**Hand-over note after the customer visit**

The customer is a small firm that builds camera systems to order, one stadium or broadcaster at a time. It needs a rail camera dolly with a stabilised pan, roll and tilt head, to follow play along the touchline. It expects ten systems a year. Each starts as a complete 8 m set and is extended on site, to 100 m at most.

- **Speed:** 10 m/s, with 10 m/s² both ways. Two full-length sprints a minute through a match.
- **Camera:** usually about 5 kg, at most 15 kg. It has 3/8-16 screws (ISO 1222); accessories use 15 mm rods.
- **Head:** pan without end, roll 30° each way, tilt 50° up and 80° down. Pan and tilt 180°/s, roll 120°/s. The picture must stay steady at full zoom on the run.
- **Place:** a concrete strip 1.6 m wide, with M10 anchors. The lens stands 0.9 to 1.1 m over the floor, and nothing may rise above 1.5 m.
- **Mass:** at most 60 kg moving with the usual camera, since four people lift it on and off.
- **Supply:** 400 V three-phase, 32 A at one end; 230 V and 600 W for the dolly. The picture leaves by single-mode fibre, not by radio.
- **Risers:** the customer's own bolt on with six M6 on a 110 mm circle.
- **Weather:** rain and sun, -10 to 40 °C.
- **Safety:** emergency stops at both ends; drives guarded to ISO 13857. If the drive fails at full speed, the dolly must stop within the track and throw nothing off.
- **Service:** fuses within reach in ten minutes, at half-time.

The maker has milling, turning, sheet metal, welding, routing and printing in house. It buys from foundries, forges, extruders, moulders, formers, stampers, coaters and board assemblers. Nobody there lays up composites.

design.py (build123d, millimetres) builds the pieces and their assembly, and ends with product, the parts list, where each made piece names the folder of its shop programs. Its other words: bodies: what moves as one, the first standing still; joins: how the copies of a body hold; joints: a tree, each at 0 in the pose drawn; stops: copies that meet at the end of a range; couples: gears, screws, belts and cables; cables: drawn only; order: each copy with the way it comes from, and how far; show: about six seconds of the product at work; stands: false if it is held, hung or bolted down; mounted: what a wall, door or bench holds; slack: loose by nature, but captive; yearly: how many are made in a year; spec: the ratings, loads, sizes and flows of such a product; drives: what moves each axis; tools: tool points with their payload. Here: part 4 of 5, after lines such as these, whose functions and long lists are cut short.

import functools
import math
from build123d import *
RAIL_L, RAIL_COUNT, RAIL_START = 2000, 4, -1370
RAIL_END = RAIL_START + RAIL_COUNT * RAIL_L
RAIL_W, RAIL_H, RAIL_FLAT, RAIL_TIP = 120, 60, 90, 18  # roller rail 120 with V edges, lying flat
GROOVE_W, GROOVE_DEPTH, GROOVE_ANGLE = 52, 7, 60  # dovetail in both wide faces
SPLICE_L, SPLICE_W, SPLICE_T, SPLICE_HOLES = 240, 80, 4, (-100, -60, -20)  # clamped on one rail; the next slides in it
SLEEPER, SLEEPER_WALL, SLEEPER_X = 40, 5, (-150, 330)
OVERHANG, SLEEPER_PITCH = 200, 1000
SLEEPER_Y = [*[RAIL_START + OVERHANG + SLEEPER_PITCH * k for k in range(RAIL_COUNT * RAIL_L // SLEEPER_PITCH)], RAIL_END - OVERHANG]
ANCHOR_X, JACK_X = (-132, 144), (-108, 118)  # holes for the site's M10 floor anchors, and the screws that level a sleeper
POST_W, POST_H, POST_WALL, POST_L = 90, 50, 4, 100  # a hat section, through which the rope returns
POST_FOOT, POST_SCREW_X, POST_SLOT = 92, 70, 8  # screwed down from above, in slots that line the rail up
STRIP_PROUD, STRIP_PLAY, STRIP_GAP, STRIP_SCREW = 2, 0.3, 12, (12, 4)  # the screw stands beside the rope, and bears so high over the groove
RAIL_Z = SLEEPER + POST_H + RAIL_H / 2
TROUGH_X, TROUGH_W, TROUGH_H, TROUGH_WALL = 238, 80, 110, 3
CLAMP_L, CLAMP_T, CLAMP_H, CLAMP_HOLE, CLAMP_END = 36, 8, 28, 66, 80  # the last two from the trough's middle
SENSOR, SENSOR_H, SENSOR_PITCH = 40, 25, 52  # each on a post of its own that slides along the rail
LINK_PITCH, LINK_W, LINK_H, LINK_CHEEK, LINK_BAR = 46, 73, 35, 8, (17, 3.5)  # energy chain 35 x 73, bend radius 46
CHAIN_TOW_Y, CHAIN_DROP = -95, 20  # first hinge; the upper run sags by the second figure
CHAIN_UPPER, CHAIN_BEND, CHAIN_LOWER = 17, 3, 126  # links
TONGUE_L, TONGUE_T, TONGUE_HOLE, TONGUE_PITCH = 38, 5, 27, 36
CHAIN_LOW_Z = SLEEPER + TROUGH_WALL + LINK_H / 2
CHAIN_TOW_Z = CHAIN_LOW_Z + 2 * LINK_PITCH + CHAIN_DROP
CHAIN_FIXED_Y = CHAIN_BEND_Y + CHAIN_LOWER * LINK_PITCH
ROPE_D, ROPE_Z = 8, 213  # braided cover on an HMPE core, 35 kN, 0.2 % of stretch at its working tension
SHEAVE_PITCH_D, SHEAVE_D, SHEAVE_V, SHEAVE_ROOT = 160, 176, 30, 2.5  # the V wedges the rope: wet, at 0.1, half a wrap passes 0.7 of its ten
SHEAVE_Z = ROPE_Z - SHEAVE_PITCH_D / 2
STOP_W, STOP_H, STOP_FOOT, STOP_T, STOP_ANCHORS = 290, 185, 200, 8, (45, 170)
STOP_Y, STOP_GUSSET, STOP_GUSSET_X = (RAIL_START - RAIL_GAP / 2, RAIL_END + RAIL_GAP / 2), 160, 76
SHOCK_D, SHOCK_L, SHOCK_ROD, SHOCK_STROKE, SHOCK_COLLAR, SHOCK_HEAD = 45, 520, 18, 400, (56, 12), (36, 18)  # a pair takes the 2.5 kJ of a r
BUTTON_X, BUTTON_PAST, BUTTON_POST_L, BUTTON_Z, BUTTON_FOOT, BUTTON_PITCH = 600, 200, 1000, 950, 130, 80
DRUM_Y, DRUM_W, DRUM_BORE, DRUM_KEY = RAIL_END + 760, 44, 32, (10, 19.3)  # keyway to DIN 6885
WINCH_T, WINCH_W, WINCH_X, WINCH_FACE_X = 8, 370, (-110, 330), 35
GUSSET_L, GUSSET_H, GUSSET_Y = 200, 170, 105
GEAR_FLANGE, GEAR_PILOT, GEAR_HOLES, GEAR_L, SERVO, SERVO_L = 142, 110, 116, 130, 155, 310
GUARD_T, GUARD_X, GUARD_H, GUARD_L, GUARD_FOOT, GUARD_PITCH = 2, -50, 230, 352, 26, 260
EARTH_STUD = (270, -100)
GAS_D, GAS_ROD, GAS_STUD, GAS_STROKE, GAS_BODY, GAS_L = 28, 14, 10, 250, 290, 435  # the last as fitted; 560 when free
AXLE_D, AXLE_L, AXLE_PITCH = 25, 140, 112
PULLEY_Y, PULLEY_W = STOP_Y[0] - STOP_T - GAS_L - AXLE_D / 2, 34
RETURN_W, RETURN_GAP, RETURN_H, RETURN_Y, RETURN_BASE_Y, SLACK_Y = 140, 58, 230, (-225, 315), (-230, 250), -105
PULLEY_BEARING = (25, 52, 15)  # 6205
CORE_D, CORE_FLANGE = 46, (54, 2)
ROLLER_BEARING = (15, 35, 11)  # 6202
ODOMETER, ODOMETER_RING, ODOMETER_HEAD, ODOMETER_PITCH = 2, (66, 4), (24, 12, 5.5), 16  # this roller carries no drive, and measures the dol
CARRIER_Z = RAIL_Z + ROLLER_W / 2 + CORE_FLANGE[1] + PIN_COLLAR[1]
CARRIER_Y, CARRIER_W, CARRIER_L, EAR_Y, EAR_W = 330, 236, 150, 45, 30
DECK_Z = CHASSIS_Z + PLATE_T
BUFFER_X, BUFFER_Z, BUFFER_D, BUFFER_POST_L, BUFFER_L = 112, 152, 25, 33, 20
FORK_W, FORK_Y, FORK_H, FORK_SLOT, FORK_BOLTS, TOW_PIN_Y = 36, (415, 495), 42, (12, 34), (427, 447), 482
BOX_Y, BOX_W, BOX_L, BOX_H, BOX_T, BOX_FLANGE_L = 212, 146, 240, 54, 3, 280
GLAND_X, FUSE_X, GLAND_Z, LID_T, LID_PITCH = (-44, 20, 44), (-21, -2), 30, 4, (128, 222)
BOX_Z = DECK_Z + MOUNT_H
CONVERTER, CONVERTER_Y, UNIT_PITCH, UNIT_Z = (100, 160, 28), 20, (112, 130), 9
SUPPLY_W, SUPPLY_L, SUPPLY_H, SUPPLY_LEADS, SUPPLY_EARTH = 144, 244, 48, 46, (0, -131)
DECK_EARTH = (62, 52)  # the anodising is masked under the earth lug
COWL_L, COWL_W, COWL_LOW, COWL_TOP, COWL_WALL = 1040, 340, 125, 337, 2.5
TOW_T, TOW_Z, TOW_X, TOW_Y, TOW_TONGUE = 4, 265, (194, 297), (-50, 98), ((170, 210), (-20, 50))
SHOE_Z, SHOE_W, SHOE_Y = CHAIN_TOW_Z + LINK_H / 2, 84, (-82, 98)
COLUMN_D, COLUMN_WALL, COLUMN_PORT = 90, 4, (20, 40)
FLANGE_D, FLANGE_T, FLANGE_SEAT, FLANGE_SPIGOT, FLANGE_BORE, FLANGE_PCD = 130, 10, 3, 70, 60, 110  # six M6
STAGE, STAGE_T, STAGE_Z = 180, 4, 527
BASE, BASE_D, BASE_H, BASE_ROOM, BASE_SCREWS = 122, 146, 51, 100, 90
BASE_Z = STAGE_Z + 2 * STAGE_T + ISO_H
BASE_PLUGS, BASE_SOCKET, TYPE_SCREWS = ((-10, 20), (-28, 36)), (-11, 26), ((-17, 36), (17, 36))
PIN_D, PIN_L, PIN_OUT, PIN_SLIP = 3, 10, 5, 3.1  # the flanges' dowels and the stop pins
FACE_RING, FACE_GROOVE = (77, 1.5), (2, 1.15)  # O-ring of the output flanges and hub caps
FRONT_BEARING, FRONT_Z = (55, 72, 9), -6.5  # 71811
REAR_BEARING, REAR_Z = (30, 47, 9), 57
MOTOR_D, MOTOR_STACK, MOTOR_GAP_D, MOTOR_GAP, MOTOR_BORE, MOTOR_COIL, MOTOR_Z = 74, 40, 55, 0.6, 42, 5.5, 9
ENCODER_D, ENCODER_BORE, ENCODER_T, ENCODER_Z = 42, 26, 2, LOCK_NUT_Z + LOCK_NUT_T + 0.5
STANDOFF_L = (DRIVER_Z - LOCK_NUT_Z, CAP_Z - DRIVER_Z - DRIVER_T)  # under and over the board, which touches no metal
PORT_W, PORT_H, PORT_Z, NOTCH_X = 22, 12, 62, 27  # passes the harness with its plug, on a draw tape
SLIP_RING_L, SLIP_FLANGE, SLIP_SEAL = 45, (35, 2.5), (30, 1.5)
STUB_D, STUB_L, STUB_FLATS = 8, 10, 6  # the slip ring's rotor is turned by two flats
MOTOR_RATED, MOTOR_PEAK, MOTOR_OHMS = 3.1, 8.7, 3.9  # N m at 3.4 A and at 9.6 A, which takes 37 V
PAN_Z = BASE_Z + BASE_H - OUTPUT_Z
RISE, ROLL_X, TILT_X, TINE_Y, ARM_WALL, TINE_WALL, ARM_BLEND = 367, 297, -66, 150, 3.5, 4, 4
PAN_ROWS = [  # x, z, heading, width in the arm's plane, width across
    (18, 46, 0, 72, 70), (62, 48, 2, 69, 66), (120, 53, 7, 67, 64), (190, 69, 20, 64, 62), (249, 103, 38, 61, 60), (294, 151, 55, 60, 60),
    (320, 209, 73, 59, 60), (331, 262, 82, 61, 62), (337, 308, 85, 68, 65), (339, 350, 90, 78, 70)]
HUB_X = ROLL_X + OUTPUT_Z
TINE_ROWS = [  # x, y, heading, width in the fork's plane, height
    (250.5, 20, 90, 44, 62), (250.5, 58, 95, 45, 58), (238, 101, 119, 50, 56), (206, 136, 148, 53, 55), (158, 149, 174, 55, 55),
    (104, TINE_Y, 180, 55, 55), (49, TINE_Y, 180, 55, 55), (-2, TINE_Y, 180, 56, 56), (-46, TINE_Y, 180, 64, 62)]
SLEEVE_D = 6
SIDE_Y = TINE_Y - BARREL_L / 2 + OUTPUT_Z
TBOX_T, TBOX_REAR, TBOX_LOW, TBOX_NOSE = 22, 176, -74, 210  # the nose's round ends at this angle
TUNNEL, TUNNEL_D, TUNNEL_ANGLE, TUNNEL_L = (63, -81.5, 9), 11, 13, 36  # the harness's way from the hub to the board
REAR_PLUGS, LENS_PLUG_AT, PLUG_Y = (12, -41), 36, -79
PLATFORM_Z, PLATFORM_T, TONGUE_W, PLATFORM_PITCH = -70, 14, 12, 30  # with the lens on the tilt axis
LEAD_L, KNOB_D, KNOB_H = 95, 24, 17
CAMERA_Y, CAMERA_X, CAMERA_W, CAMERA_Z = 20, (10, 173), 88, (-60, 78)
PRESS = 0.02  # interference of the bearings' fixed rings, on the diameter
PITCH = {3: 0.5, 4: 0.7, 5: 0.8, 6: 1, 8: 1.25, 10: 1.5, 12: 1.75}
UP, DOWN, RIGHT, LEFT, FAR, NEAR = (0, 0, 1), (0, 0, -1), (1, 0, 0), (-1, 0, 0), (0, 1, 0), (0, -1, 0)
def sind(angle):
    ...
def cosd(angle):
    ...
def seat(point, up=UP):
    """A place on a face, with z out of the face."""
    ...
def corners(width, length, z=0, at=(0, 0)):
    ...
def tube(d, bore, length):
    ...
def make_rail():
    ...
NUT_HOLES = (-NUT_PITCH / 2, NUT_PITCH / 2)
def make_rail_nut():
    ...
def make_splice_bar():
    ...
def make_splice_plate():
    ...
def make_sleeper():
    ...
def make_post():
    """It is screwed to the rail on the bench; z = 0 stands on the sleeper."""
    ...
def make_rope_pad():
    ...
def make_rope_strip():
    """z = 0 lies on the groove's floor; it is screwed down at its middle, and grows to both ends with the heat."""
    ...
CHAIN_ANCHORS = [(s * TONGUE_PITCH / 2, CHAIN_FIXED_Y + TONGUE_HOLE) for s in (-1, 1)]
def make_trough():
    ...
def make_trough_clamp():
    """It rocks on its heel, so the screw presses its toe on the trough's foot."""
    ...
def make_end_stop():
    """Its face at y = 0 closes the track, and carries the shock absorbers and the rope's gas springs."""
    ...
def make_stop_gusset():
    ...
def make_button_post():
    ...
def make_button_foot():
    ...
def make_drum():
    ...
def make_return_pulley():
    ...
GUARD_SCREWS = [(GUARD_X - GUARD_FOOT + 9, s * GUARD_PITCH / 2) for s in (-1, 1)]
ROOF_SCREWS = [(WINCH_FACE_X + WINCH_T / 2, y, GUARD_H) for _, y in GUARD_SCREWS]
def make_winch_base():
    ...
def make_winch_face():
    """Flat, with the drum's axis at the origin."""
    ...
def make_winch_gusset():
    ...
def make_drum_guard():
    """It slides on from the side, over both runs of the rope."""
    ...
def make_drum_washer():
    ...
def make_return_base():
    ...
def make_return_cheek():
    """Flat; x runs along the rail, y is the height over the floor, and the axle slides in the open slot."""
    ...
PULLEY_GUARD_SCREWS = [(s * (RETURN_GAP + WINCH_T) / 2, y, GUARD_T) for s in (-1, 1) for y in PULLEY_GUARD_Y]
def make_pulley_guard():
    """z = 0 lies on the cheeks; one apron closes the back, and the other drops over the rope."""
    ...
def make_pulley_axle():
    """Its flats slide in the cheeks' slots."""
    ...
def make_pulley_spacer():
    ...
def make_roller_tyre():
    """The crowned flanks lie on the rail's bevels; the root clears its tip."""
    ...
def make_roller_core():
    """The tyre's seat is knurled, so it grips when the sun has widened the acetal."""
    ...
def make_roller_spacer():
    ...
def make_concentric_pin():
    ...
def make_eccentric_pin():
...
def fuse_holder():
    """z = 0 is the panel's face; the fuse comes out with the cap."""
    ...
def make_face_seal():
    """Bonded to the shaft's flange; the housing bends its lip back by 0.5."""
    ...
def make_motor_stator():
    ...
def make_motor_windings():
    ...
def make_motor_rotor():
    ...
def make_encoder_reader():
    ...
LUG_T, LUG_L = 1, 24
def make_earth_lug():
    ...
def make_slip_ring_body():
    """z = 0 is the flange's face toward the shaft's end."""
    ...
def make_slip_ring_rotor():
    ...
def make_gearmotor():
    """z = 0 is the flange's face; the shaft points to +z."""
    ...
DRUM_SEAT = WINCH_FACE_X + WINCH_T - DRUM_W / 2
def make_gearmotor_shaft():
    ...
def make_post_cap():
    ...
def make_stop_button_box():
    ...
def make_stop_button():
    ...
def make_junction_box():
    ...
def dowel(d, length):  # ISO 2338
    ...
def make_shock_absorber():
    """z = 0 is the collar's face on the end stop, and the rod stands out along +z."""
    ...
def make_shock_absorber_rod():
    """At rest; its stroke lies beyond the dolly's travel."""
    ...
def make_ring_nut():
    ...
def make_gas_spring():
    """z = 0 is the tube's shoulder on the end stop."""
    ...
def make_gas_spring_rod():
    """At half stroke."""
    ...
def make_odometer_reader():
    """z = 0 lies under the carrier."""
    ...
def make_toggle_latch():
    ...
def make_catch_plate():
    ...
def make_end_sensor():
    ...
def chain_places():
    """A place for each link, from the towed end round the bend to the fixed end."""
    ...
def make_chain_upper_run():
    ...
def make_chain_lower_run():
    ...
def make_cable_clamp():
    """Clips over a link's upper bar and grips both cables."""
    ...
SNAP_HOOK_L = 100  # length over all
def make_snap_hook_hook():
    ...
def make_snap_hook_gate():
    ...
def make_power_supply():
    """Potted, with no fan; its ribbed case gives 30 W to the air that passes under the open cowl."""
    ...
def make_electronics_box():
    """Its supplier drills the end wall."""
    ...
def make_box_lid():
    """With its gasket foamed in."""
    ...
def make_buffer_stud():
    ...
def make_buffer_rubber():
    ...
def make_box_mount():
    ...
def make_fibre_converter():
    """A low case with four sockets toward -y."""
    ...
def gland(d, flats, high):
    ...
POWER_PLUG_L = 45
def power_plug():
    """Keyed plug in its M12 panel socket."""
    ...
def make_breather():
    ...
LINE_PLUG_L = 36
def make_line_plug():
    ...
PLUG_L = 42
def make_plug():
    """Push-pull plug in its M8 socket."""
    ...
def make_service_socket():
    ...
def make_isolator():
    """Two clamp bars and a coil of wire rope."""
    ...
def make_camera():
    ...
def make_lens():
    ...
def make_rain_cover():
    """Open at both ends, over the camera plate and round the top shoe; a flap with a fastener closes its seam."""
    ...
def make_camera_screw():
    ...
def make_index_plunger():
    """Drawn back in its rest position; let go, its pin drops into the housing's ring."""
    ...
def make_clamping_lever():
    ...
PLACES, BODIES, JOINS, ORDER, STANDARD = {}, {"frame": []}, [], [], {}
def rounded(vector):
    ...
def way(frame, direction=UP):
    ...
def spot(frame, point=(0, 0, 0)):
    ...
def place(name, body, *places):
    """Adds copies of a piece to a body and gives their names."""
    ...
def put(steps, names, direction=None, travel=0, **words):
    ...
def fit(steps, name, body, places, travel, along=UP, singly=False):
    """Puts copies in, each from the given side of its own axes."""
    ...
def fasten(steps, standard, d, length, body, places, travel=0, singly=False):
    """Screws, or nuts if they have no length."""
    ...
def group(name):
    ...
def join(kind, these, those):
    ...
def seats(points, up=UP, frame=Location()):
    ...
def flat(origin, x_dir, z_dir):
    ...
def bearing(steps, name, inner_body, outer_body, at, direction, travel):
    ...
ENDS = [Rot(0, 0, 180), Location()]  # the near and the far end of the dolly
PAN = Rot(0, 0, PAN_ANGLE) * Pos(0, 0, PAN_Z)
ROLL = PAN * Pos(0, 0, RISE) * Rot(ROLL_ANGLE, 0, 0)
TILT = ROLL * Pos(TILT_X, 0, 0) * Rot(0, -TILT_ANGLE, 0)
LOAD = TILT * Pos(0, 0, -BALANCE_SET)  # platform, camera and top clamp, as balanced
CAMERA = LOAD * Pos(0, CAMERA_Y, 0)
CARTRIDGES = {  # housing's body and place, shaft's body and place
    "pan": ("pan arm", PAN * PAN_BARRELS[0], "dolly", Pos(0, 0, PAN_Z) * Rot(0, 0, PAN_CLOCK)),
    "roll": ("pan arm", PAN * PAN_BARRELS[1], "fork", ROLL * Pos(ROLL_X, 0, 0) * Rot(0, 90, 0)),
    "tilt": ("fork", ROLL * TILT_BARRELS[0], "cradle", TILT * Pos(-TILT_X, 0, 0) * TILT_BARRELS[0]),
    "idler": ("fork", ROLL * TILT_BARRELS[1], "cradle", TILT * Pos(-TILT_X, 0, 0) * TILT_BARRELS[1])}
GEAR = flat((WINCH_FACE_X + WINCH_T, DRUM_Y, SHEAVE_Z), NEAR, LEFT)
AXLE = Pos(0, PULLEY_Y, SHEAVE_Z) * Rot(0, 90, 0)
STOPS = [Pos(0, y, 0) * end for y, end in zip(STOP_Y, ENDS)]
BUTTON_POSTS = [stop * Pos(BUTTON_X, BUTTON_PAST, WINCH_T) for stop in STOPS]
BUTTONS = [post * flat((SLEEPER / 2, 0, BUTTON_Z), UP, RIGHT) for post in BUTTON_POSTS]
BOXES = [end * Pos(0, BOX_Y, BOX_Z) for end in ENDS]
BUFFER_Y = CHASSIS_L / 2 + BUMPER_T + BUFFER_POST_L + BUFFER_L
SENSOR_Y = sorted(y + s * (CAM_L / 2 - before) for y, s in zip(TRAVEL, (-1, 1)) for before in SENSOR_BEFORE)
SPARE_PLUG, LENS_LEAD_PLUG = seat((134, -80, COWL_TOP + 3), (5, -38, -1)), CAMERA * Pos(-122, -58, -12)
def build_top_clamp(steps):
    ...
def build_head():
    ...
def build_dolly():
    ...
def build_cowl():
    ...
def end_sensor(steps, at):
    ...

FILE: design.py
def build_ends():
    for number, stop in enumerate(STOPS, 1):
        steps = group(f"end stop {number}")
        angle = put(steps, place("End stop", "frame", stop))
        join("weld", fit(steps, "Stop gusset", "frame", [stop * flat((s * STOP_GUSSET_X - WINCH_T / 2, STOP_T, STOP_T), FAR, RIGHT) for s in (-1, 1)], STOP_H, FAR), angle)
        for at in seats([(s * BUFFER_X, 0, BUFFER_Z) for s in (-1, 1)], NEAR, stop):
            put(steps, place("Shock absorber", "frame", at) + place("Shock absorber rod", "frame", at), way(at), SHOCK_L + 5)
            fit(steps, "Ring nut", "frame", [at * seat((0, 0, -STOP_T), DOWN)], SHOCK_L)
        put(ORDER, [f"@end stop {number}"], UP, 200)
    for post, button in zip(BUTTON_POSTS, BUTTONS):
        foot = fit(ORDER, "Button foot", "frame", [post * Pos(0, 0, -WINCH_T)], 10)
        upright = fit(ORDER, "Button post", "frame", [post], 10)
        join("weld", upright, foot)
        join("press", fit(ORDER, "Post cap", "frame", [post * Pos(0, 0, BUTTON_POST_L)], 10), upright)
        put(ORDER, place("Stop button box", "frame", button) + place("Stop button", "frame", button * Pos(0, 0, 54)), way(button), 20)
        fasten(ORDER, "ISO4762", 5, 8, "frame", [button * Pos(s * BUTTON_PITCH / 2, 0, 4) for s in (-1, 1)])

    steps = group("return pulley")
    pulley = put(steps, place("Return pulley", "return pulley", AXLE))
    sides = [AXLE, AXLE * Rot(180, 0, 0)]
    for side in sides:
        join("press", bearing(steps, "Pulley bearing", "frame", "return pulley", side * Pos(0, 0, PULLEY_W / 2 - PULLEY_BEARING[2]), way(side), 18)[1:], pulley)
    fit(steps, "Pulley axle", "frame", [AXLE], 100)
    fit(steps, "Pulley spacer", "frame", [side * Pos(0, 0, PULLEY_W / 2) for side in sides], 56)
    for at in seats([(s * AXLE_PITCH / 2, STOP_T, SHEAVE_Z) for s in (-1, 1)], FAR, STOPS[0]):
        put(steps, place("Gas spring", "frame", at) + place("Gas spring rod", "frame", at), FAR, 20)

    base = fit(ORDER, "Return base", "frame", [Pos(0, PULLEY_Y, 0)], 10)
    join("weld", fit(ORDER, "Return cheek", "frame", [flat((x, PULLEY_Y, 0), FAR, RIGHT) for x in (-RETURN_GAP / 2 - WINCH_T, RETURN_GAP / 2)], 10, FAR), base)
    end_sensor(ORDER, Pos(0, PULLEY_Y + SLACK_Y, WINCH_T))
    put(ORDER, ["@return pulley"], path=[[0, RETURN_Y[0] - 25, 0], [0, 0, RETURN_H]])
    guard = Pos(0, PULLEY_Y, RETURN_H)
    fit(ORDER, "Pulley guard", "frame", [guard], RETURN_H)
    fasten(ORDER, "ISO7380", 4, 8, "frame", seats(PULLEY_GUARD_SCREWS, UP, guard))

    winch = Pos(0, DRUM_Y, 0)
    base = fit(ORDER, "Winch base", "frame", [winch], 10)
    face = fit(ORDER, "Winch face", "frame", [winch * flat((WINCH_FACE_X, 0, SHEAVE_Z), FAR, RIGHT)], 10, FAR)
    gussets = fit(ORDER, "Winch gusset", "frame", [winch * flat((WINCH_FACE_X + WINCH_T, s * GUSSET_Y + WINCH_T / 2, WINCH_T), RIGHT, NEAR) for s in (-1, 1)], 200, FAR)
    join("weld", face + gussets, base)
    join("weld", gussets, face)
    put(ORDER, place("Gearmotor", "frame", GEAR) + place("Gearmotor shaft", "drum", GEAR), RIGHT, 280)
    fasten(ORDER, "ISO4762", 10, 25, "frame", seats(corners(GEAR_HOLES, GEAR_HOLES, WINCH_T), UP, GEAR))
    fit(ORDER, "Drum", "drum", [GEAR * Pos(0, 0, DRUM_SEAT + DRUM_W / 2)], DRUM_W + 2)
    fit(ORDER, "Drum washer", "drum", [GEAR * Pos(0, 0, DRUM_SEAT + DRUM_W)], 10)
    fasten(ORDER, "ISO4762", 10, 25, "drum", [GEAR * Pos(0, 0, DRUM_SEAT + DRUM_W + 5)])
    fit(ORDER, "Drum guard", "frame", [winch * Pos(0, 0, WINCH_T)], 120, LEFT)
    fasten(ORDER, "ISO7380", 6, 8, "frame", seats([(x, y, WINCH_T + GUARD_T) for x, y in GUARD_SCREWS], UP, winch))
    fasten(ORDER, "ISO7380", 4, 8, "frame", seats(ROOF_SCREWS, UP, winch * Pos(0, 0, WINCH_T)))
    fit(ORDER, "Earth lug", "frame", [winch * Pos(*EARTH_STUD, WINCH_T)], 10)
    fasten(ORDER, "ISO7380", 6, 8, "frame", [winch * Pos(*EARTH_STUD, WINCH_T + LUG_T)])

def build_track():
    """Each rail gets its posts and its splice on the bench, slides onto the splice of the one before, and is screwed down from above."""
    under, starts = RAIL_Z - RAIL_H / 2, [RAIL_START + k * RAIL_L for k in range(RAIL_COUNT)]
    sleepers = put(ORDER, place("Sleeper", "frame", *[Pos(0, y, SLEEPER / 2) for y in SLEEPER_Y]))
    fasten(ORDER, "ISO4026", 8, 16, "frame", [Pos(x, y, 16) for y in SLEEPER_Y for x in JACK_X], SLEEPER + 5)
    join("press", fit(ORDER, "Rope pad", "frame", [Pos(0, y, SLEEPER) for y in SLEEPER_Y], 12), sleepers)
    for number, start in enumerate(starts, 1):
        steps, end = group(f"rail {number}"), start + RAIL_L
        standing, sensing = ([y for y in ys if start < y < end] for ys in (SLEEPER_Y, SENSOR_Y))
        put(steps, place("Rail", "frame", Pos(0, start, RAIL_Z)))
        groove = Pos(0, start + RAIL_L / 2, RAIL_Z + RAIL_H / 2 - GROOVE_DEPTH)
        fit(steps, "Rope strip", "frame", [groove], RAIL_L, FAR)
        fasten(steps, "ISO7380", 4, 8, "frame", [groove * Pos(STRIP_SCREW[0], 0, STRIP_SCREW[1])], 16)
        fit(steps, "Rail nut", "frame", [Pos(0, y, under) for y in standing + sensing], RAIL_L, FAR)
        fit(steps, "Post", "frame", [Pos(0, y, SLEEPER) for y in standing + sensing], 10, DOWN)
        fasten(steps, "ISO4762", 6, 10, "frame", seats([(0, at + y, under - POST_WALL) for at in standing + sensing for y in NUT_HOLES], DOWN), POST_H + 8)
        if end < RAIL_END:
            fit(steps, "Splice bar", "frame", [Pos(0, end, under)], SPLICE_L / 2 + 5, FAR)
            fit(steps, "Splice plate", "frame", [Pos(0, end, under - SPLICE_T)], 10, DOWN)
            fasten(steps, "ISO4762", 6, 10, "frame", seats([(0, end + y, under - SPLICE_T) for y in SPLICE_HOLES], DOWN))
        for y in sensing:
            end_sensor(steps, Pos(-POST_SCREW_X, y, SLEEPER + POST_WALL))
        put(ORDER, [f"@rail {number}"], path=[[0, SPLICE_L / 2 + 5, 0], [0, 0, 120]])
        fasten(ORDER, "ISO4762", 6, 10, "frame", [Pos(s * POST_SCREW_X, y, SLEEPER + POST_WALL) for y in standing for s in (-1, 1)])
        fit(ORDER, "Trough", "frame", [Pos(TROUGH_X, start, SLEEPER)], 20)
        fasten(ORDER, "ISO10642", 4, 10, "frame", [Pos(TROUGH_X, start + OVERHANG, SLEEPER + TROUGH_WALL)])
    clamps = [Pos(TROUGH_X, y, SLEEPER) * side for y in SLEEPER_Y for side in ENDS]
    fit(ORDER, "Trough clamp", "frame", clamps, SLEEPER + 10, FAR, singly=True)
    fasten(ORDER, "ISO4762", 5, 16, "frame", [clamp * Pos(CLAMP_HOLE, 0, CLAMP_T) for clamp in clamps])


def build_chain():
    chain = Pos(TROUGH_X, 0, 0)
    runs = put(ORDER, place("Chain upper run", "dolly", chain) + place("Chain lower run", "frame", chain), in_place="threaded")  # laid in from its coil, link by link
    fasten(ORDER, "ISO4762", 5, 16, "frame", seats([(TROUGH_X + x, y, SLEEPER + TROUGH_WALL + TONGUE_T) for x, y in CHAIN_ANCHORS]), TROUGH_H + 5)
    fasten(ORDER, "ISO7040", 5, 0, "frame", seats([(TROUGH_X + x, y, SLEEPER) for x, y in CHAIN_ANCHORS], DOWN))
    fasten(ORDER, "ISO4762", 5, 16, "dolly", seats([(x, y, SHOE_Z + TOW_T) for x, y in CHAIN_TOWS]))
    fasten(ORDER, "ISO7040", 5, 0, "dolly", seats([(x, y, SHOE_Z - TONGUE_T) for x, y in CHAIN_TOWS], DOWN))
    join("snap", fit(ORDER, "Cable clamp", "dolly", [chain * link * Pos(0, LINK_PITCH / 2, -LINK_H / 2) * Rot(180, 0, 0) for link in chain_places()[:2]], 16), runs[:1])


build_head()
build_dolly()
build_track()
put(ORDER, ["@dolly"], NEAR, BUFFER_Y + SNAP_HOOK_L - RAIL_START)
build_ends()
build_cowl()
build_chain()
put(ORDER, ["@head"], UP, POWER_PLUG_L + 15)  # the lead in the column is long enough to be plugged in first
fasten(ORDER, "ISO4762", 5, 10, "dolly", seats([(x, y, BASE_Z) for x, y in ISO_HOLES]), singly=True)
put(ORDER, ["@payload"], way(TILT), 200)
fasten(ORDER, "ISO4762", 6, 20, "cradle", seats([(x, y, PLATFORM_Z - PLATFORM_T) for x, y in PLATE_HOLES[:2]], DOWN, LOAD))
build_top_clamp(ORDER)
put(ORDER, place("Line plug", "dolly", SPARE_PLUG), UP, 20)
put(ORDER, place("Line plug", "cradle", LENS_LEAD_PLUG), way(TILT, NEAR), 10)


# ================================================================ rope and cables
WORLD = Location()
ROPE_FINISH, BLACK_LEAD = "#7fa59b plastic", "black rubber"
NEAR_KNOT_Y, FAR_KNOT_Y, HOOK_BIGHT_Y, COIL_TURNS = 800, 650, TOW_PIN_Y + SNAP_HOOK_L - 29, 16


def cable(d, finish, *runs):
    """Each run is a body, its frame, and points in that frame."""
    stations = [(body, (frame * Pos(p)).position) for body, frame, *points in runs for p in points]
    legs = [(b - a).normalized() for (_, a), (_, b) in zip(stations, stations[1:])]
    spans = [(b - a).length for (_, a), (_, b) in zip(stations, stations[1:])]
    ways = [legs[0], *[(a * p + b * q).normalized() for a, b, p, q in zip(legs, legs[1:], spans, spans[1:])], legs[-1]]
    return {"d": d, "finish": finish, "through": [[body, [round(v, 1) for v in p], [round(v, 3) for v in w]] for (body, p), w in zip(stations, ways)]}


def bight(s, knot):
    """From the knot through the snap hook and back, then a little over three turns round both parts."""
    loop = [(-4, knot + 25), (-5, knot - 40), (-9, HOOK_BIGHT_Y + 16), (0, HOOK_BIGHT_Y), (9, HOOK_BIGHT_Y + 16), (5, knot - 40), (5, knot - 22)]
    turns = [(13 * cosd(90 * k), knot - 14 + 2.2 * k, ROPE_Z + 11 * sind(90 * k)) for k in range(1, 15)]
    return [(x, s * y, z) for x, y, z in (*[(x, y, ROPE_Z) for x, y in loop], *turns)]


def on_sheave(body, y, *angles):
    return (body, WORLD, *[(0, y + SHEAVE_PITCH_D / 2 * cosd(a), SHEAVE_Z + SHEAVE_PITCH_D / 2 * sind(a)) for a in angles])


def spare_rope():
    tail = [(-27, -806, 224), (-30, -790, 250), (-25, -726, 298), (-15, -649, 334), (0, -511, 348), (0, -344, 343), (30, -206, 341), (78, -68, 341)]
    coil = []
    for k in range(8 * COIL_TURNS + 3):
        up, loose = k / 8 / COIL_TURNS, 3 * sind(19 * k)
        drawn_in, lean = up**2, 22 * up**2 * cosd(45 * k - 200) + 5 * up * sind(52 * k)  # the upper turns lie close, and climb the column on one side
        coil.append(((101 - 42 * drawn_in + loose) * cosd(45 * k), 48 - 28 * drawn_in + (170 - 92 * drawn_in + loose) * sind(45 * k), COWL_TOP + ROPE_D / 2 + 92 * up + lean))
    return tail + coil


def housed(joint, *points):
    return (*CARTRIDGES[joint][:2], *points)


def turning(joint, *points):
    return (*CARTRIDGES[joint][2:], *points)


def through_port(y):
    return [(30, y, 77), (32, y, 70), (39, y, PORT_Z), (48, y, PORT_Z - 3)]


def down_shaft(y):
    return [(5, y, 76.5), (1, y, 71), (0, y, 55)]


def in_pan_arm(y):
    return ("pan arm", PAN, *[(x, y, z) for x, z, *_ in PAN_ROWS[2:-1]])


def in_tine(z):
    return ("fork", ROLL, (HUB_X - 10, 0, z), (HUB_X - 24, -14, z), *[(x, -y, z) for x, y, *_ in TINE_ROWS[1:-2]], (20, -TINE_Y - 9, z))


def in_tunnel(y, z):
    return [Vector(TUNNEL) - TUNNEL_OUT * back + Vector(0, y, z) for back in (TUNNEL_L - 4, 5)]


def in_tilt_box(y, *onward):
    return ("cradle", TILT, (0, -SIDE_Y, y), (8, -75, 5 + y), *in_tunnel(0, y), *onward)


def feed(d, x, *inside):
    """Through the energy chain, over the cowl's shoulder, and down through the notch at the column."""
    links = [tuple((Pos(TROUGH_X + x, 0, 0) * link).position) for link in chain_places()]
    bend, lying = CHAIN_UPPER + CHAIN_BEND, COWL_TOP + d / 2
    return cable(d, BLACK_LEAD, ("frame", WORLD, (TROUGH_X + x, RAIL_END + 130, 30), (TROUGH_X + x, RAIL_END - 20, 50), (TROUGH_X + x, CHAIN_FIXED_Y + 60, CHAIN_LOW_Z), *links[-1:bend:-20], links[bend + 1]),
                 ("dolly", WORLD, *links[bend:CHAIN_UPPER - 2:-1], links[1], (TROUGH_X + x, CHAIN_TOW_Y + 40, CHAIN_TOW_Z), (TROUGH_X + x, 80, CHAIN_TOW_Z), (234 + x, 128, 198), (225 + x, 134, 258), (196 + x, 134, 316),
                  (160 + x / 2, 120 + x, 337), (144 + x / 2, 60, lying - 2), (138 + x / 2, -10, lying - 1), (129 + x / 2, -48 - x / 2, lying), (106, -70 - x / 2, lying), (70, -85 - x / 2, lying), (28, -80 - x / 2, lying + 8),
                  (6, -68 + x, lying + 8), (1, -65 + x, COWL_TOP - 14), *inside))


JUNCTION = Pos(TROUGH_X, RAIL_END + 170, 0)
BOX_END, FUSE_END, CONVERTER_END = -BOX_L / 2, FUSE_L - BOX_L / 2, CONVERTER_Y + 1 - CONVERTER[1] / 2
LEAD_Z, PORT_AT = BOX_Z + SUPPLY_H / 2, DECK_Z + FLANGE_T - FLANGE_SEAT + COLUMN_PORT[1]
HARNESS_AT = (6, 20)  # the driver boards' two plugs, back to back
FROM_BORE = [(-9, 3, 79), (-18, 11, 79), (-17, HARNESS_AT[1] - 1, 78), (-HARNESS_AT[0] - 5, HARNESS_AT[1], 77.5)]
TO_PORT = [(HARNESS_AT[0] + 5, HARNESS_AT[1], 77.5), (19, HARNESS_AT[1] - 3, 79.5), (25, 8, 80.5)]


def into_box(gland, shift, *onward):
    return ("dolly", BOXES[0], (GLAND_X[gland] + shift, BOX_END - 28, GLAND_Z), (GLAND_X[gland] + shift, BOX_END + 10, GLAND_Z), *onward)


def backward(run):
    return (*run[:2], *reversed(run[2:]))


def to_socket(k):
    x = (k - 1.5) * CONVERTER[0] / 5
    return (x, CONVERTER_END - 10, UNIT_Z + 9), (x, CONVERTER_END, UNIT_Z + 8)


def along_track(k, *start):
    """Beside the posts to the last sleeper, then under rail and trough to the junction box."""
    x, low = -97 - 5 * k, SLEEPER + 2.5
    return ("frame", WORLD, *start, (x, start[-1][1] + 50, low), (x, start[-1][1] + 120, low), (x, SLEEPER_Y[-1] - 40, low), (x, SLEEPER_Y[-1] + 30, low), (x + 25, SLEEPER_Y[-1] + 90 + 5 * k, 6),
            (0, RAIL_END - 70 + 5 * k, 2.5), (150, RAIL_END - 60 + 5 * k, 2.5), (217 - 5 * k, RAIL_END + 30, 12), (217 - 5 * k, RAIL_END + 130, 30))


def down_post(k, onward):
    return cable(5, "yellow rubber", ("frame", BUTTONS[k], (0, 52, 30), (-25, 75, 20), (-100, 45, -10), (-180, 26, -20)),
                 ("frame", BUTTON_POSTS[k], (0, -24, 690), (0, -24, 600), (0, -24, 160), (0, -24, 110), (-2, -26, 60), (-25, -42, 12), (-75, -60, 5), (-160, -100, -5.5)), onward)


# Supply rails
#   400 V three-phase, 32 A: the servo amplifier in its cabinet feeds the winch motor (16 A, 45 A peak) and its 24 V 1 A brake by the orange cable; the
#     encoder returns by the green one. Both stop buttons, the four end sensors and the slack-rope sensor (two channels each) reach the cabinet's safety
#     controller through the junction box. It brakes the winch, then takes its torque off, drops its brake and opens the contactor of the dolly's 230 V,
#     so the head is held until the dolly stands. The stand has an earth lug of its own.
#   230 V, 3 A: junction box, energy chain, feed plug, potted power supply; its breaker and residual current device are in the cabinet. The earth core ends
#     on the supply's case, and a strap bonds that to the chassis.
#   42 V, 14.3 A: power supply to the electronics box; there through a fuse of 1 A to the fibre converter, and through one of 10 A, column, head plug and slip ring
#     to the pan, roll and tilt drivers and the control board in a chain. Each driver reads its ring encoder, two phase currents, the rail and the winding's
#     thermistor, and gives its motor 3.4 A (45 W), or 9.6 A (360 W) for 2 s, on two contacts a phase; it trips at 12 A. The control board lets one axis peak at a time: 4.5 A in all, and 12 A for those 2 s.
#   CAN: the operator's commands go from the converter, in the same lead and chain, to the control board, and on by RS-232 to camera and lens. The service socket joins it at the slip ring.
#   5 V: the converter reads the odometer and sends the dolly's place to the cabinet, which homes it on the first end sensor.
#   12 V, 3 A: control board, with the gyro, to camera and lens.
#   Fibre: junction box, chain, converter; for the video on to the base block, the slip ring's rotary joint, all three hollow shafts, tilt box, camera.
CABLES = [
    cable(ROPE_D, ROPE_FINISH, ("dolly", WORLD, *reversed(spare_rope()), *reversed(bight(-1, NEAR_KNOT_Y))), on_sheave("frame", PULLEY_Y, *range(90, 180, 20)), on_sheave("return pulley", PULLEY_Y, 180)),
    cable(ROPE_D, ROPE_FINISH, on_sheave("return pulley", PULLEY_Y, 180), on_sheave("frame", PULLEY_Y, *range(190, 271, 20)), on_sheave("frame", DRUM_Y, *range(270, 360, 20)), on_sheave("drum", DRUM_Y, 0)),
    cable(ROPE_D, ROPE_FINISH, ("dolly", WORLD, (-24, FAR_KNOT_Y + 45, ROPE_Z - 6), *reversed(bight(1, FAR_KNOT_Y))), on_sheave("frame", DRUM_Y, *range(90, 0, -20)), on_sheave("drum", DRUM_Y, 0)),
    feed(6, -4, (-18, -62, 292), (-54, -36, 272), (-66, -4, 254), (-54, 22, LEAD_Z + 5), (-SUPPLY_LEADS, BOX_Y - SUPPLY_L / 2 - POWER_PLUG_L, LEAD_Z)),
    feed(4, 4, (-4, -56, 285), (-14, -50, 250), *[spot(BOXES[0], p) for p in into_box(1, -2, *to_socket(2))[2:]]),
    cable(3, BLACK_LEAD, ("dolly", WORLD, (146, 60, COWL_TOP), (144, 0, COWL_TOP - 1), (134, -48, COWL_TOP + 2), spot(SPARE_PLUG))),  # the fibre's spare tail
    cable(5, "red rubber", ("dolly", BOXES[1], (SUPPLY_LEADS, -SUPPLY_L / 2 - 12, SUPPLY_H / 2)), ("dolly", WORLD, (52, 40, LEAD_Z), (56, 0, LEAD_Z + 2), (49, -40, BOX_Z + GLAND_Z)),
          into_box(0, 0, (-40, -88, GLAND_Z), (-28, -84, GLAND_Z), (FUSE_X[0], FUSE_END, GLAND_Z))),
    cable(2, "red rubber", ("dolly", BOXES[0], (FUSE_X[0] + 5, FUSE_END - 5, GLAND_Z), (FUSE_X[1] - 5, FUSE_END - 5, GLAND_Z))),
    cable(2, "red rubber", ("dolly", BOXES[0], (FUSE_X[1], FUSE_END, GLAND_Z), (-10, -82, 24), *to_socket(0))),
    cable(5, BLACK_LEAD, backward(into_box(2, -1.5, (36, -88, 38), (10, -80, 42), (-14, -86, 40), (FUSE_X[0], FUSE_END - 4, GLAND_Z + 5))),
          ("dolly", WORLD, (-52, -42, PORT_AT), (-66, -18, PORT_AT), (-58, -2, PORT_AT), (-40, 0, PORT_AT), (-14, 0, PORT_AT + 18), (10, 18, 310), (-16, -14, 380), (0, 0, 460), (0, 0, BASE_Z - STAGE_T - POWER_PLUG_L))),
    cable(2, "violet rubber", ("dolly", BOXES[0], (GLAND_X[2] - 1.5, BOX_END + 4, GLAND_Z), (GLAND_X[2] - 4, BOX_END + 20, GLAND_Z + 2), (20, -84, 28), *to_socket(1))),
    cable(3, BLACK_LEAD, ("dolly", ENDS[0] * Pos(0, CARRIER_Y, CARRIER_Z), (ODOMETER_AT[0] + ODOMETER_HEAD[0] / 2, ODOMETER_AT[1], -3), (126, -28, 0), (130, -50, 22)),
          ("dolly", WORLD, (-112, -200, 195), (-96, -100, 212), (-78, -52, 226), (-56, -46, 231)), into_box(2, 2.5, (42, -85, 22), *to_socket(3))),
    cable(3, "green-yellow rubber", ("dolly", BOXES[1], (SUPPLY_EARTH[0] + LUG_L, SUPPLY_EARTH[1], BOX_T + 3), (54, -138, 9)),
          ("dolly", WORLD, (78, 68, DECK_Z + 20), (100, 62, DECK_Z + 12), (DECK_EARTH[0] + LUG_L + 12, DECK_EARTH[1], DECK_Z + 5), (DECK_EARTH[0] + LUG_L, DECK_EARTH[1], DECK_Z + 3))),
    cable(3, BLACK_LEAD, backward(into_box(1, 2, (16, -85, 26), (13, CONVERTER_END, UNIT_Z + 12))),
          ("dolly", WORLD, (-22, -50, 252), (-10, -54, 290), (-5, -57, COWL_TOP - 10), (-8, -62, COWL_TOP + 10), (-36, -76, COWL_TOP + 5), (-85, -84, 345), (-122, -72, 398), (-140, -89, 500),
           (-138, -72, 570), (-126, -36, BASE_Z + BASE_PLUGS[0][1] + 2), (-BASE / 2 - PLUG_L, BASE_PLUGS[0][0], BASE_Z + BASE_PLUGS[0][1]))),
    cable(2, "yellow plastic", ("dolly", Pos(0, 0, BASE_Z), (8 - BASE / 2, *BASE_PLUGS[0]), (-34, -9, 19), (-14, 2, 18), (-6, 4, 26), (-5, 4, 35))),
    cable(3, "red rubber", ("dolly", WORLD, (0, 0, BASE_Z + 8 - STAGE_T), (0, 0, PAN_Z + SLIP_Z - 12))),
    cable(2, BLACK_LEAD, ("dolly", Pos(0, 0, BASE_Z), (BASE_SOCKET[0], 18 - BASE / 2, BASE_SOCKET[1]), (-11, -30, 23), (-2, -14, 20), (4, -6, 26), (4, -5, 35))),
    cable(3, "red rubber", housed("pan", (0, -2, STUB_END), (0, -2, 55), (-2, -1, 73), *FROM_BORE)),
    cable(3, "red rubber", housed("pan", *TO_PORT, *through_port(4)), in_pan_arm(-2), housed("roll", *reversed(through_port(4)), *reversed(TO_PORT))),
    cable(3, "red rubber", housed("roll", *reversed(FROM_BORE), (-2, -1, 73), (0, -2, 55)), turning("roll", (0, -2, 0)), in_tine(-2), housed("tilt", *reversed(through_port(4)), *reversed(TO_PORT))),
    cable(3, "red rubber", housed("tilt", *reversed(FROM_BORE), (-2, -1, 73), (0, -2, 55)), turning("tilt", (0, -2, 0)), in_tilt_box(-2, (64, -81.5, 3), (69, -81, -4))),
    cable(2, "yellow plastic", housed("pan", (0, 2, STUB_END), *reversed(down_shaft(1)), (23, 1, 81), *through_port(1)), in_pan_arm(3),
          housed("roll", *reversed(through_port(1)), (23, 1, 81), *down_shaft(1)), turning("roll", (0, 3, 0)), in_tine(3),
          housed("tilt", *reversed(through_port(1)), (23, 1, 81), *down_shaft(1)), turning("tilt", (0, 3, 0)),
          in_tilt_box(3, (70, -84, 11), (105, -85, -5), (135, -84, -35), (TBOX_REAR - 22, PLUG_Y, REAR_PLUGS[1]), (TBOX_REAR - 8, PLUG_Y, REAR_PLUGS[1]))),
    *[cable(1.3, f"{colour} rubber", housed(joint, (31.5, y, MOTOR_Z + MOTOR_STACK + MOTOR_COIL), (34, y, 68), (34, y, 75), (30.5, y, 78), (26, 2 * y + 3, 77.3)))
      for joint in ("pan", "roll", "tilt") for colour, y in (("brown", -6), ("black", -4.5), ("grey", -3), ("white", -1.5))],  # three phases and the thermistor
    cable(2.5, BLACK_LEAD, ("cradle", TILT, (145, -80.5, -4), (150.5, -80.5, 4), (TBOX_REAR - 20, PLUG_Y, REAR_PLUGS[0]), (TBOX_REAR - 8, PLUG_Y, REAR_PLUGS[0]))),
    cable(2.5, BLACK_LEAD, ("cradle", TILT, (69, -80.5, -20), (63, -77, -11), (62.5, -77, 2), *reversed(in_tunnel(3, 0)), (28, -73, -6), LENS_PLUG - NOSE_OUT * 46, LENS_PLUG - NOSE_OUT * 8)),
    cable(4, BLACK_LEAD, ("cradle", TILT, (TBOX_REAR + PLUG_L, PLUG_Y, REAR_PLUGS[0]), (236, -73, 0), (226, -62, -38), (210, -54, -62), (228, -44, -76), (254, -24, -66), (258, -8, -24), (234, 0, 0)),
          ("cradle", CAMERA, (CAMERA_X[1] + 12, -20, 8))),
    cable(3, BLACK_LEAD, ("cradle", TILT, (TBOX_REAR + PLUG_L, PLUG_Y, REAR_PLUGS[0]), (230, -70, 2), (212, -56, -30), (196, -48, -60), (214, -36, -80), (246, -6, -74), (256, 24, -36), (236, 38, -18)),
          ("cradle", CAMERA, (CAMERA_X[1] + 12, 20, -12))),  # the camera's control line parts from its supply at the plug
    cable(2.5, "yellow plastic", ("cradle", TILT, (TBOX_REAR + PLUG_L, PLUG_Y, REAR_PLUGS[1]), (234, -74, -44), (226, -66, -52), (194, -64, -66), (196, -60, -96), (218, -52, -110), (246, -32, -98), (263, -14, -70),
                                  (252, 2, -32), (230, 2, -20)), ("cradle", CAMERA, (CAMERA_X[1] + 12, -20, -12))),
    cable(4, "light grey plastic", ("cradle", TILT, LENS_PLUG + NOSE_OUT * PLUG_L, (-90, -70, -90), (-116, -57, -72)), ("cradle", LENS_LEAD_PLUG, (0, 0, -18), (0, 0, 0), (0, 0, LINE_PLUG_L)),
          ("cradle", CAMERA, (-122, -45, 40), (-122, -14, 47), (-122, 12, 46))),
    cable(1.5, "black fabric", ("cradle", CAMERA, (-132, -6, -73), (-130, -8, -94), (-142, -8, -114), (-154, -6, -120), (-152, -4, -100), (-146, -4, -76))),  # the rain cover's drawstring
    cable(3, BLACK_LEAD, ("cradle", CAMERA, (-80, 14, -63), (-70, 22, -82), (-50, 30, -94), (-26, 32, -88), (-4, 32, -61))),  # the iris lead from lens to camera
    cable(16, "orange rubber", ("frame", GEAR, *[(-25, y, z - GEAR_L - SERVO_L + 110) for y, z in ((SERVO / 2 + 35, 0), (SERVO / 2 + 75, -30), (60, -150), (-90, -170), (8 - SHEAVE_Z, -260))])),
    cable(9, "green rubber", ("frame", GEAR, *[(30, y, z - GEAR_L - SERVO_L + 110) for y, z in ((SERVO / 2 + 35, 0), (SERVO / 2 + 65, -30), (60, -140), (-90, -160), (5 - SHEAVE_Z, -260))])),
    cable(4, "green-yellow rubber", ("frame", Pos(0, DRUM_Y, 0), (EARTH_STUD[0], EARTH_STUD[1] - LUG_L, WINCH_T + 3), (EARTH_STUD[0], -WINCH_W / 2 - 30, 12)), ("frame", JUNCTION, (25, 120, 4), (25, 39, 20))),
    down_post(0, along_track(len(SENSOR_Y) + 1, (-230, STOP_Y[0] + 20, 2.5), (-140, STOP_Y[0] + 80, 25))),
    down_post(1, ("frame", WORLD, (320, RAIL_END + 30, 4), (255, RAIL_END + 70, 20), (255, RAIL_END + 130, 30))),
    *[cable(4, BLACK_LEAD, along_track(k, (-POST_SCREW_X - 12, y + SENSOR / 2, SLEEPER + 18), (-POST_SCREW_X - 20, y + 55, SLEEPER + 14))) for k, y in enumerate(reversed(SENSOR_Y))],
    cable(4, BLACK_LEAD, along_track(len(SENSOR_Y), (12, PULLEY_Y + SLACK_Y + SENSOR / 2, 20), (10, PULLEY_Y + SLACK_Y + 80, 12),
                                     *[(x, STOP_Y[0] - behind, 12) for x, behind in ((0, 190), (0, 120), (-25, 103), (-50, 120), (-52, 165), (-68, 188), (-110, 195), (-155, 180))],
                                     (-165, STOP_Y[0] - 120, 2), (-160, STOP_Y[0] + 10, 2), (-125, STOP_Y[0] + 70, 25))),
]
put(ORDER, place("Junction box", "frame", JUNCTION), UP, 20)


def copies(name, piece):
    return [at * piece for at in PLACES[name]]


if __name__ == "__main__":
    assembly = Compound(children=[
        *copies("Joint cap", make_joint_cap()),  # Joint cap
        *copies("Cap O-ring", o_ring(*CAP_RING, 0.3)),  # Cap O-ring
        *copies("Joint shaft", make_joint_shaft()),  # Joint shaft
        *copies("Face seal", make_face_seal()),  # Face seal
        *copies("Front bearing inner ring", bearing_rings(*FRONT_BEARING)[0]),  # Front bearing inner ring
        *copies("Front bearing outer ring", bearing_rings(*FRONT_BEARING)[1]),  # Front bearing outer ring
        *copies("Motor housing", make_motor_housing()),  # Motor housing
        *copies("Motor stator", make_motor_stator()),  # Motor stator
        *copies("Motor rotor", make_motor_rotor()),  # Motor rotor
        *copies("Motor windings", make_motor_windings()),  # Motor windings
        *copies("End shield", make_end_shield()),  # End shield
        *copies("Rear bearing inner ring", bearing_rings(*REAR_BEARING)[0]),  # Rear bearing inner ring
        *copies("Rear bearing outer ring", bearing_rings(*REAR_BEARING)[1]),  # Rear bearing outer ring
        *copies("Lock nut", make_lock_nut()),  # Lock nut
        *copies("Encoder ring", tube(ENCODER_D, ENCODER_BORE, ENCODER_T)),  # Encoder ring
        *copies("Driver board", make_driver_board()),  # Driver board
        *copies("Encoder reader", make_encoder_reader()),  # Encoder reader
        *copies("Lower standoff", standoff(STANDOFF_L[0])),  # Lower standoff
        *copies("Upper standoff", standoff(STANDOFF_L[1])),  # Upper standoff
        *copies("Pin", dowel(PIN_D, PIN_L)),  # Pin
        *copies("Stop sleeve", tube(SLEEVE_D, PIN_D - 0.1, PIN_OUT)),  # Stop sleeve
        *copies("Face O-ring", o_ring(*FACE_RING)),  # Face O-ring
        *copies("Idler shaft", make_idler_shaft()),  # Idler shaft
        *copies("Idler housing", make_idler_housing()),  # Idler housing
        *copies("Idler bearing inner ring", bearing_rings(*FRONT_BEARING)[0]),  # Idler bearing inner ring
        *copies("Idler bearing outer ring", bearing_rings(*FRONT_BEARING)[1]),  # Idler bearing outer ring
        *copies("Idler ring", make_idler_ring()),  # Idler ring
        *copies("Idler cheek", make_idler_cheek()),  # Idler cheek
        *copies("Sealing screw M4x16", cap_screw(4, 16)),  # Sealing screw M4x16
        *copies("Tilt box", make_tilt_box()),  # Tilt box
        *copies("Balance slide", make_balance_slide()),  # Balance slide
        *copies("Rod block", make_rod_block()),  # Rod block
        *copies("Button sealing screw", button_screw(5, 16)),  # Button sealing screw

        *copies("Control board", make_control_board()),  # Control board
        *copies("Tilt gasket", make_tilt_gasket()),  # Tilt gasket
        *copies("Tilt lid", make_tilt_lid()),  # Tilt lid
        *copies("Plug", make_plug()),  # Plug
        *copies("Platform", make_platform()),  # Platform
        *copies("Balance knob", make_balance_knob()),  # Balance knob
        *copies("Camera plate", make_camera_plate()),  # Camera plate
        *copies("Lens support", make_lens_support()),  # Lens support
        *copies("Camera", make_camera()),  # Camera
        *copies("Lens", make_lens()),  # Lens
        *copies("Camera screw", make_camera_screw()),  # Camera screw
        *copies("Lens post", make_lens_post()),  # Lens post
        *copies("Clamping lever", make_clamping_lever()),  # Clamping lever
        *copies("Top shoe", make_top_shoe()),  # Top shoe
        *copies("Rain cover", make_rain_cover()),  # Rain cover
        *copies("Pan arm", make_pan_arm()),  # Pan arm
        *copies("Rim ring", make_rim_ring()),  # Rim ring
        *copies("Sunk sealing screw", sunk_screw(3, 8)),  # Sunk sealing screw
        *copies("Joint lock", make_joint_lock()),  # Joint lock
        *copies("Index plunger", make_index_plunger()),  # Index plunger
        *copies("Fork", make_fork()),  # Fork
        *copies("Hub cap", make_hub_cap()),  # Hub cap
        *copies("Sealing screw M3x50", cap_screw(3, 50)),  # Sealing screw M3x50
        *copies("Sealing screw M3x20", cap_screw(3, 20)),  # Sealing screw M3x20
        *copies("Slip ring O-ring", o_ring(*SLIP_SEAL)),  # Slip ring O-ring
        *copies("Slip ring", make_slip_ring_body()),  # Slip ring
        *copies("Slip ring rotor", make_slip_ring_rotor()),  # Slip ring rotor
        *copies("Slip ring fork", make_slip_ring_fork()),  # Slip ring fork
        *copies("Base block", make_base_block()),  # Base block
        *copies("Service socket", make_service_socket()),  # Service socket
        *copies("Breather", make_breather()),  # Breather
        *copies("Head plug", power_plug()),  # Head plug
        *copies("Upper stage plate", make_upper_stage_plate()),  # Upper stage plate
        *copies("Roller core", make_roller_core()),  # Roller core
        *copies("Roller tyre", make_roller_tyre()),  # Roller tyre
        *copies("Roller bearing inner ring", bearing_rings(*ROLLER_BEARING)[0]),  # Roller bearing inner ring
        *copies("Roller bearing outer ring", bearing_rings(*ROLLER_BEARING)[1]),  # Roller bearing outer ring
        *copies("Roller spacer", make_roller_spacer()),  # Roller spacer
        *copies("Concentric pin", make_concentric_pin()),  # Concentric pin
        *copies("Circlip", make_circlip()),  # Circlip
        *copies("Eccentric pin", make_eccentric_pin()),  # Eccentric pin
        *copies("Electronics box", make_electronics_box()),  # Electronics box
        *copies("Converter fuse", fuse_holder()),  # Converter fuse
        *copies("Gland nut M12", hex_nut(12, 15, 2.8)),  # Gland nut M12
        *copies("Earth lug", make_earth_lug()),  # Earth lug
        *copies("Fibre converter", make_fibre_converter()),  # Fibre converter
        *copies("Gland M16", gland(16, 19, 25)),  # Gland M16
        *copies("Gland nut M16", hex_nut(16, 19, 3)),  # Gland nut M16
        *copies("Box lid", make_box_lid()),  # Box lid
        *copies("Head fuse", fuse_holder()),  # Head fuse
        *copies("Power supply", make_power_supply()),  # Power supply
        *copies("Column tube", make_column_tube()),  # Column tube
        *copies("Column flange", make_column_flange()),  # Column flange
        *copies("Cowl collar", make_cowl_collar()),  # Cowl collar
        *copies("Near cowl", make_near_cowl()),  # Near cowl
        *copies("Far cowl", make_far_cowl()),  # Far cowl
        *copies("Toggle latch", make_toggle_latch()),  # Toggle latch
        *copies("Catch plate", make_catch_plate()),  # Catch plate
        *copies("Feed plug", power_plug()),  # Feed plug
        *copies("Line plug", make_line_plug()),  # Line plug
        *copies("Tow plate", make_tow_plate()),  # Tow plate
        *copies("Tow arm", make_tow_arm()),  # Tow arm
        *copies("Tow pillar", make_tow_pillar()),  # Tow pillar
        *copies("Chain shoe", make_chain_shoe()),  # Chain shoe
        *copies("Chassis", make_chassis()),  # Chassis
        *copies("Carrier", make_carrier()),  # Carrier
        *copies("Dowel", dowel(6, 24)),  # Dowel
        *copies("Odometer ring", tube(ODOMETER_RING[0], CORE_FLANGE[0] - PRESS, ODOMETER_RING[1])),  # Odometer ring
        *copies("Odometer reader", make_odometer_reader()),  # Odometer reader
        *copies("Cam strip", make_cam_strip()),  # Cam strip
        *copies("Bumper", make_bumper()),  # Bumper
        *copies("Buffer post", make_buffer_post()),  # Buffer post
        *copies("Buffer stud", make_buffer_stud()),  # Buffer stud
        *copies("Buffer", make_buffer_rubber()),  # Buffer
        *copies("Tow fork", make_tow_fork()),  # Tow fork
        *copies("Snap hook", make_snap_hook_hook()),  # Snap hook
        *copies("Snap hook gate", make_snap_hook_gate()),  # Snap hook gate
        *copies("Tow post", make_tow_post()),  # Tow post
        *copies("Box mount", make_box_mount()),  # Box mount
        *copies("Rubber washer", tube(12, 5, 2)),  # Rubber washer
        *copies("Lower stage plate", make_lower_stage_plate()),  # Lower stage plate
        *copies("Isolator", make_isolator()),  # Isolator
        *copies("Sleeper", make_sleeper()),  # Sleeper
        *copies("Rope pad", make_rope_pad()),  # Rope pad
        *copies("Post", make_post()),  # Post
        *copies("Rope strip", make_rope_strip()),  # Rope strip
        *copies("Rail", make_rail()),  # Rail
        *copies("Rail nut", make_rail_nut()),  # Rail nut
        *copies("Trough", make_trough()),  # Trough
        *copies("Splice bar", make_splice_bar()),  # Splice bar
        *copies("Splice plate", make_splice_plate()),  # Splice plate
        *copies("Trough clamp", make_trough_clamp()),  # Trough clamp
        *copies("End sensor", make_end_sensor()),  # End sensor
        *copies("Return pulley", make_return_pulley()),  # Return pulley
        *copies("Pulley bearing inner ring", bearing_rings(*PULLEY_BEARING)[0]),  # Pulley bearing inner ring
        *copies("Pulley bearing outer ring", bearing_rings(*PULLEY_BEARING)[1]),  # Pulley bearing outer ring
        *copies("Pulley axle", make_pulley_axle()),  # Pulley axle
        *copies("Pulley spacer", make_pulley_spacer()),  # Pulley spacer
        *copies("Gas spring", make_gas_spring()),  # Gas spring
        *copies("Gas spring rod", make_gas_spring_rod()),  # Gas spring rod
        *copies("Return base", make_return_base()),  # Return base
        *copies("Return cheek", make_return_cheek()),  # Return cheek
        *copies("Pulley guard", make_pulley_guard()),  # Pulley guard
        *copies("Winch base", make_winch_base()),  # Winch base
        *copies("Winch face", make_winch_face()),  # Winch face
        *copies("Winch gusset", make_winch_gusset()),  # Winch gusset
        *copies("Gearmotor", make_gearmotor()),  # Gearmotor
        *copies("Gearmotor shaft", make_gearmotor_shaft()),  # Gearmotor shaft
        *copies("Drum", make_drum()),  # Drum
        *copies("Drum washer", make_drum_washer()),  # Drum washer
        *copies("Drum guard", make_drum_guard()),  # Drum guard
        *copies("End stop", make_end_stop()),  # End stop
        *copies("Stop gusset", make_stop_gusset()),  # Stop gusset
        *copies("Shock absorber", make_shock_absorber()),  # Shock absorber
        *copies("Shock absorber rod", make_shock_absorber_rod()),  # Shock absorber rod
        *copies("Ring nut", make_ring_nut()),  # Ring nut
        *copies("Button foot", make_button_foot()),  # Button foot
        *copies("Button post", make_button_post()),  # Button post
        *copies("Post cap", make_post_cap()),  # Post cap
        *copies("Stop button box", make_stop_button_box()),  # Stop button box
        *copies("Stop button", make_stop_button()),  # Stop button
        *copies("Chain upper run", make_chain_upper_run()),  # Chain upper run
        *copies("Chain lower run", make_chain_lower_run()),  # Chain lower run
        *copies("Cable clamp", make_cable_clamp()),  # Cable clamp
        *copies("Upright rod", make_upright_rod()),  # Upright rod
        *copies("Corner clamp", make_corner_clamp()),  # Corner clamp
        *copies("Cross rod", make_cross_rod()),  # Cross rod
        *copies("Cross clamp", make_cross_clamp()),  # Cross clamp
        *copies("Top rod", make_top_rod()),  # Top rod
        *copies("Thumb screw", thumb_screw(5, 8)),  # Thumb screw
        *copies("Junction box", make_junction_box()),  # Junction box
        *copies("Button screw M3x5", button_screw(3, 5)),  # Button screw M3x5
        *copies("Button screw M3x6", button_screw(3, 6)),  # Button screw M3x6
        *copies("Button screw M4x8", button_screw(4, 8)),  # Button screw M4x8
        *copies("Button screw M5x12", button_screw(5, 12)),  # Button screw M5x12
        *copies("Button screw M5x16", button_screw(5, 16)),  # Button screw M5x16
        *copies("Button screw M6x8", button_screw(6, 8)),  # Button screw M6x8
        *copies("Cap screw M3x6", cap_screw(3, 6)),  # Cap screw M3x6
        *copies("Cap screw M3x20", cap_screw(3, 20)),  # Cap screw M3x20
        *copies("Cap screw M4x6", cap_screw(4, 6)),  # Cap screw M4x6
        *copies("Cap screw M4x12", cap_screw(4, 12)),  # Cap screw M4x12
        *copies("Cap screw M4x16", cap_screw(4, 16)),  # Cap screw M4x16
        *copies("Cap screw M5x8", cap_screw(5, 8)),  # Cap screw M5x8
        *copies("Cap screw M5x10", cap_screw(5, 10)),  # Cap screw M5x10
        *copies("Cap screw M5x12", cap_screw(5, 12)),  # Cap screw M5x12
        *copies("Cap screw M5x16", cap_screw(5, 16)),  # Cap screw M5x16
        *copies("Cap screw M5x20", cap_screw(5, 20)),  # Cap screw M5x20
        *copies("Cap screw M6x10", cap_screw(6, 10)),  # Cap screw M6x10
        *copies("Cap screw M6x12", cap_screw(6, 12)),  # Cap screw M6x12
        *copies("Cap screw M6x16", cap_screw(6, 16)),  # Cap screw M6x16
        *copies("Cap screw M6x20", cap_screw(6, 20)),  # Cap screw M6x20
        *copies("Cap screw M6x25", cap_screw(6, 25)),  # Cap screw M6x25
        *copies("Cap screw M8x16", cap_screw(8, 16)),  # Cap screw M8x16
        *copies("Cap screw M8x20", cap_screw(8, 20)),  # Cap screw M8x20
        *copies("Cap screw M8x25", cap_screw(8, 25)),  # Cap screw M8x25
        *copies("Cap screw M8x30", cap_screw(8, 30)),  # Cap screw M8x30
        *copies("Cap screw M8x45", cap_screw(8, 45)),  # Cap screw M8x45
        *copies("Cap screw M10x25", cap_screw(10, 25)),  # Cap screw M10x25
        *copies("Cap screw M10x50", cap_screw(10, 50)),  # Cap screw M10x50
        *copies("Set screw M5x6", set_screw(5, 6)),  # Set screw M5x6
        *copies("Set screw M8x16", set_screw(8, 16)),  # Set screw M8x16
        *copies("Stop nut M5", hex_nut(5, 8, 4.7, 1.5)),  # Stop nut M5
        *copies("Stop nut M6", hex_nut(6, 10, 5.2, 1.8)),  # Stop nut M6
        *copies("Stop nut M10", hex_nut(10, 16, 8.4, 3)),  # Stop nut M10
        *copies("Stop nut M12", hex_nut(12, 18, 10.8, 3.6)),  # Stop nut M12
        *copies("Sunk screw M4x10", sunk_screw(4, 10)),  # Sunk screw M4x10
        *copies("Threaded rod M6x95", threaded_rod(6, LEAD_L)),  # Threaded rod M6x95
    ])


# ================================================================ the product
ALLOY, EXTRUDED, SHEET, STEEL, STAINLESS = "aluminium 6061-T6", "aluminium 6063-T6", "aluminium 5052-H32", "mild steel S235", "stainless steel 303"
BLACK, ANODISED, CARBON, BRIGHT = "#1b1c1f paint", "#1b1c1f anodised aluminium", "#22262e paint", "aluminium"


def made(material, finish, *names):
    return {name: {"folder": name.lower().replace(" ", "_"), "material": material, "finish": finish} for name in names}


def bought(what, finish, material, grams, *threads, **words):
    return {"bought": what, "finish": finish, "material": material, "grams": grams, **({"threads": list(threads)} if threads else {}), **words}


def thread(d, start, length, up=UP, male=False, pitch=None):
    """It runs from its start against the given way."""
    return {"male": male, "d": d, "pitch": pitch or PITCH[d], "from": rounded(start), "to": rounded(Vector(start) - Vector(up) * length)}


def stud(d, length, pitch=None):
    return thread(d, (0, 0, 0), length, male=True, pitch=pitch)


MOTOR = f"frameless torque motor {MOTOR_D} x {MOTOR_STACK}, bore {MOTOR_BORE}, {MOTOR_RATED} N m, 42 V, {MOTOR_OHMS} ohm, with thermistor"
WINCH = "AC servo gearmotor 400 V 7 kW 4500 rpm with planetary gearbox 3:1, spring brake, thermal protector and multi-turn encoder"
SLIP_RING = f"capsule slip ring 22 mm, 6 x 10 A, with fibre rotary joint, rotor {STUB_FLATS} across flats"
CAMERA_UNIT = "box camera 2/3 inch 12 V 25 W with servo zoom lens"
BUFFER = "rubber buffer 25 x 20 with M6 stud"
STOP_STATION = "emergency stop station with feet, 40 mm head, 2 NC"
ENCLOSURE = f"die-cast enclosure {BOX_L} x {BOX_W} x {BOX_H + LID_T} with flanges and gasketed lid, IP66"
SHOCK = f"hydraulic safety shock absorber M{SHOCK_D}x1.5, stroke {SHOCK_STROKE}, 1.5 kJ, for impacts to 10 m/s"
GAS_SPRING = f"gas spring {GAS_ROD}/{GAS_D}, stroke {GAS_STROKE}, 2300 N, M{GAS_STUD} ends"
SNAP_HOOK = "forged snap hook 100 x 10, alloy steel, zinc plated, 5 kN working load"
CHAIN = f"energy chain {LINK_H} x {LINK_W}, bend radius 46, {CHAIN_UPPER + CHAIN_BEND + CHAIN_LOWER} links with end brackets"
INCH_PITCH = 25.4 / 16

PIECES = {
    **made(EXTRUDED, "#77787a anodised aluminium", "Rail"),
    **made(EXTRUDED, BRIGHT, "Trough", "Trough clamp"),
    **made(STEEL, "zinc steel", "Rail nut", "Splice bar", "Splice plate", "Drum washer"),
    **made(STEEL, BLACK, "Sleeper", "Post", "End stop", "Stop gusset", "Winch base", "Winch face", "Winch gusset", "Return base", "Return cheek", "Tow post"),
    **made(STEEL, "yellow paint", "Button post", "Button foot"),
    **made(SHEET, "yellow paint", "Drum guard", "Pulley guard"),
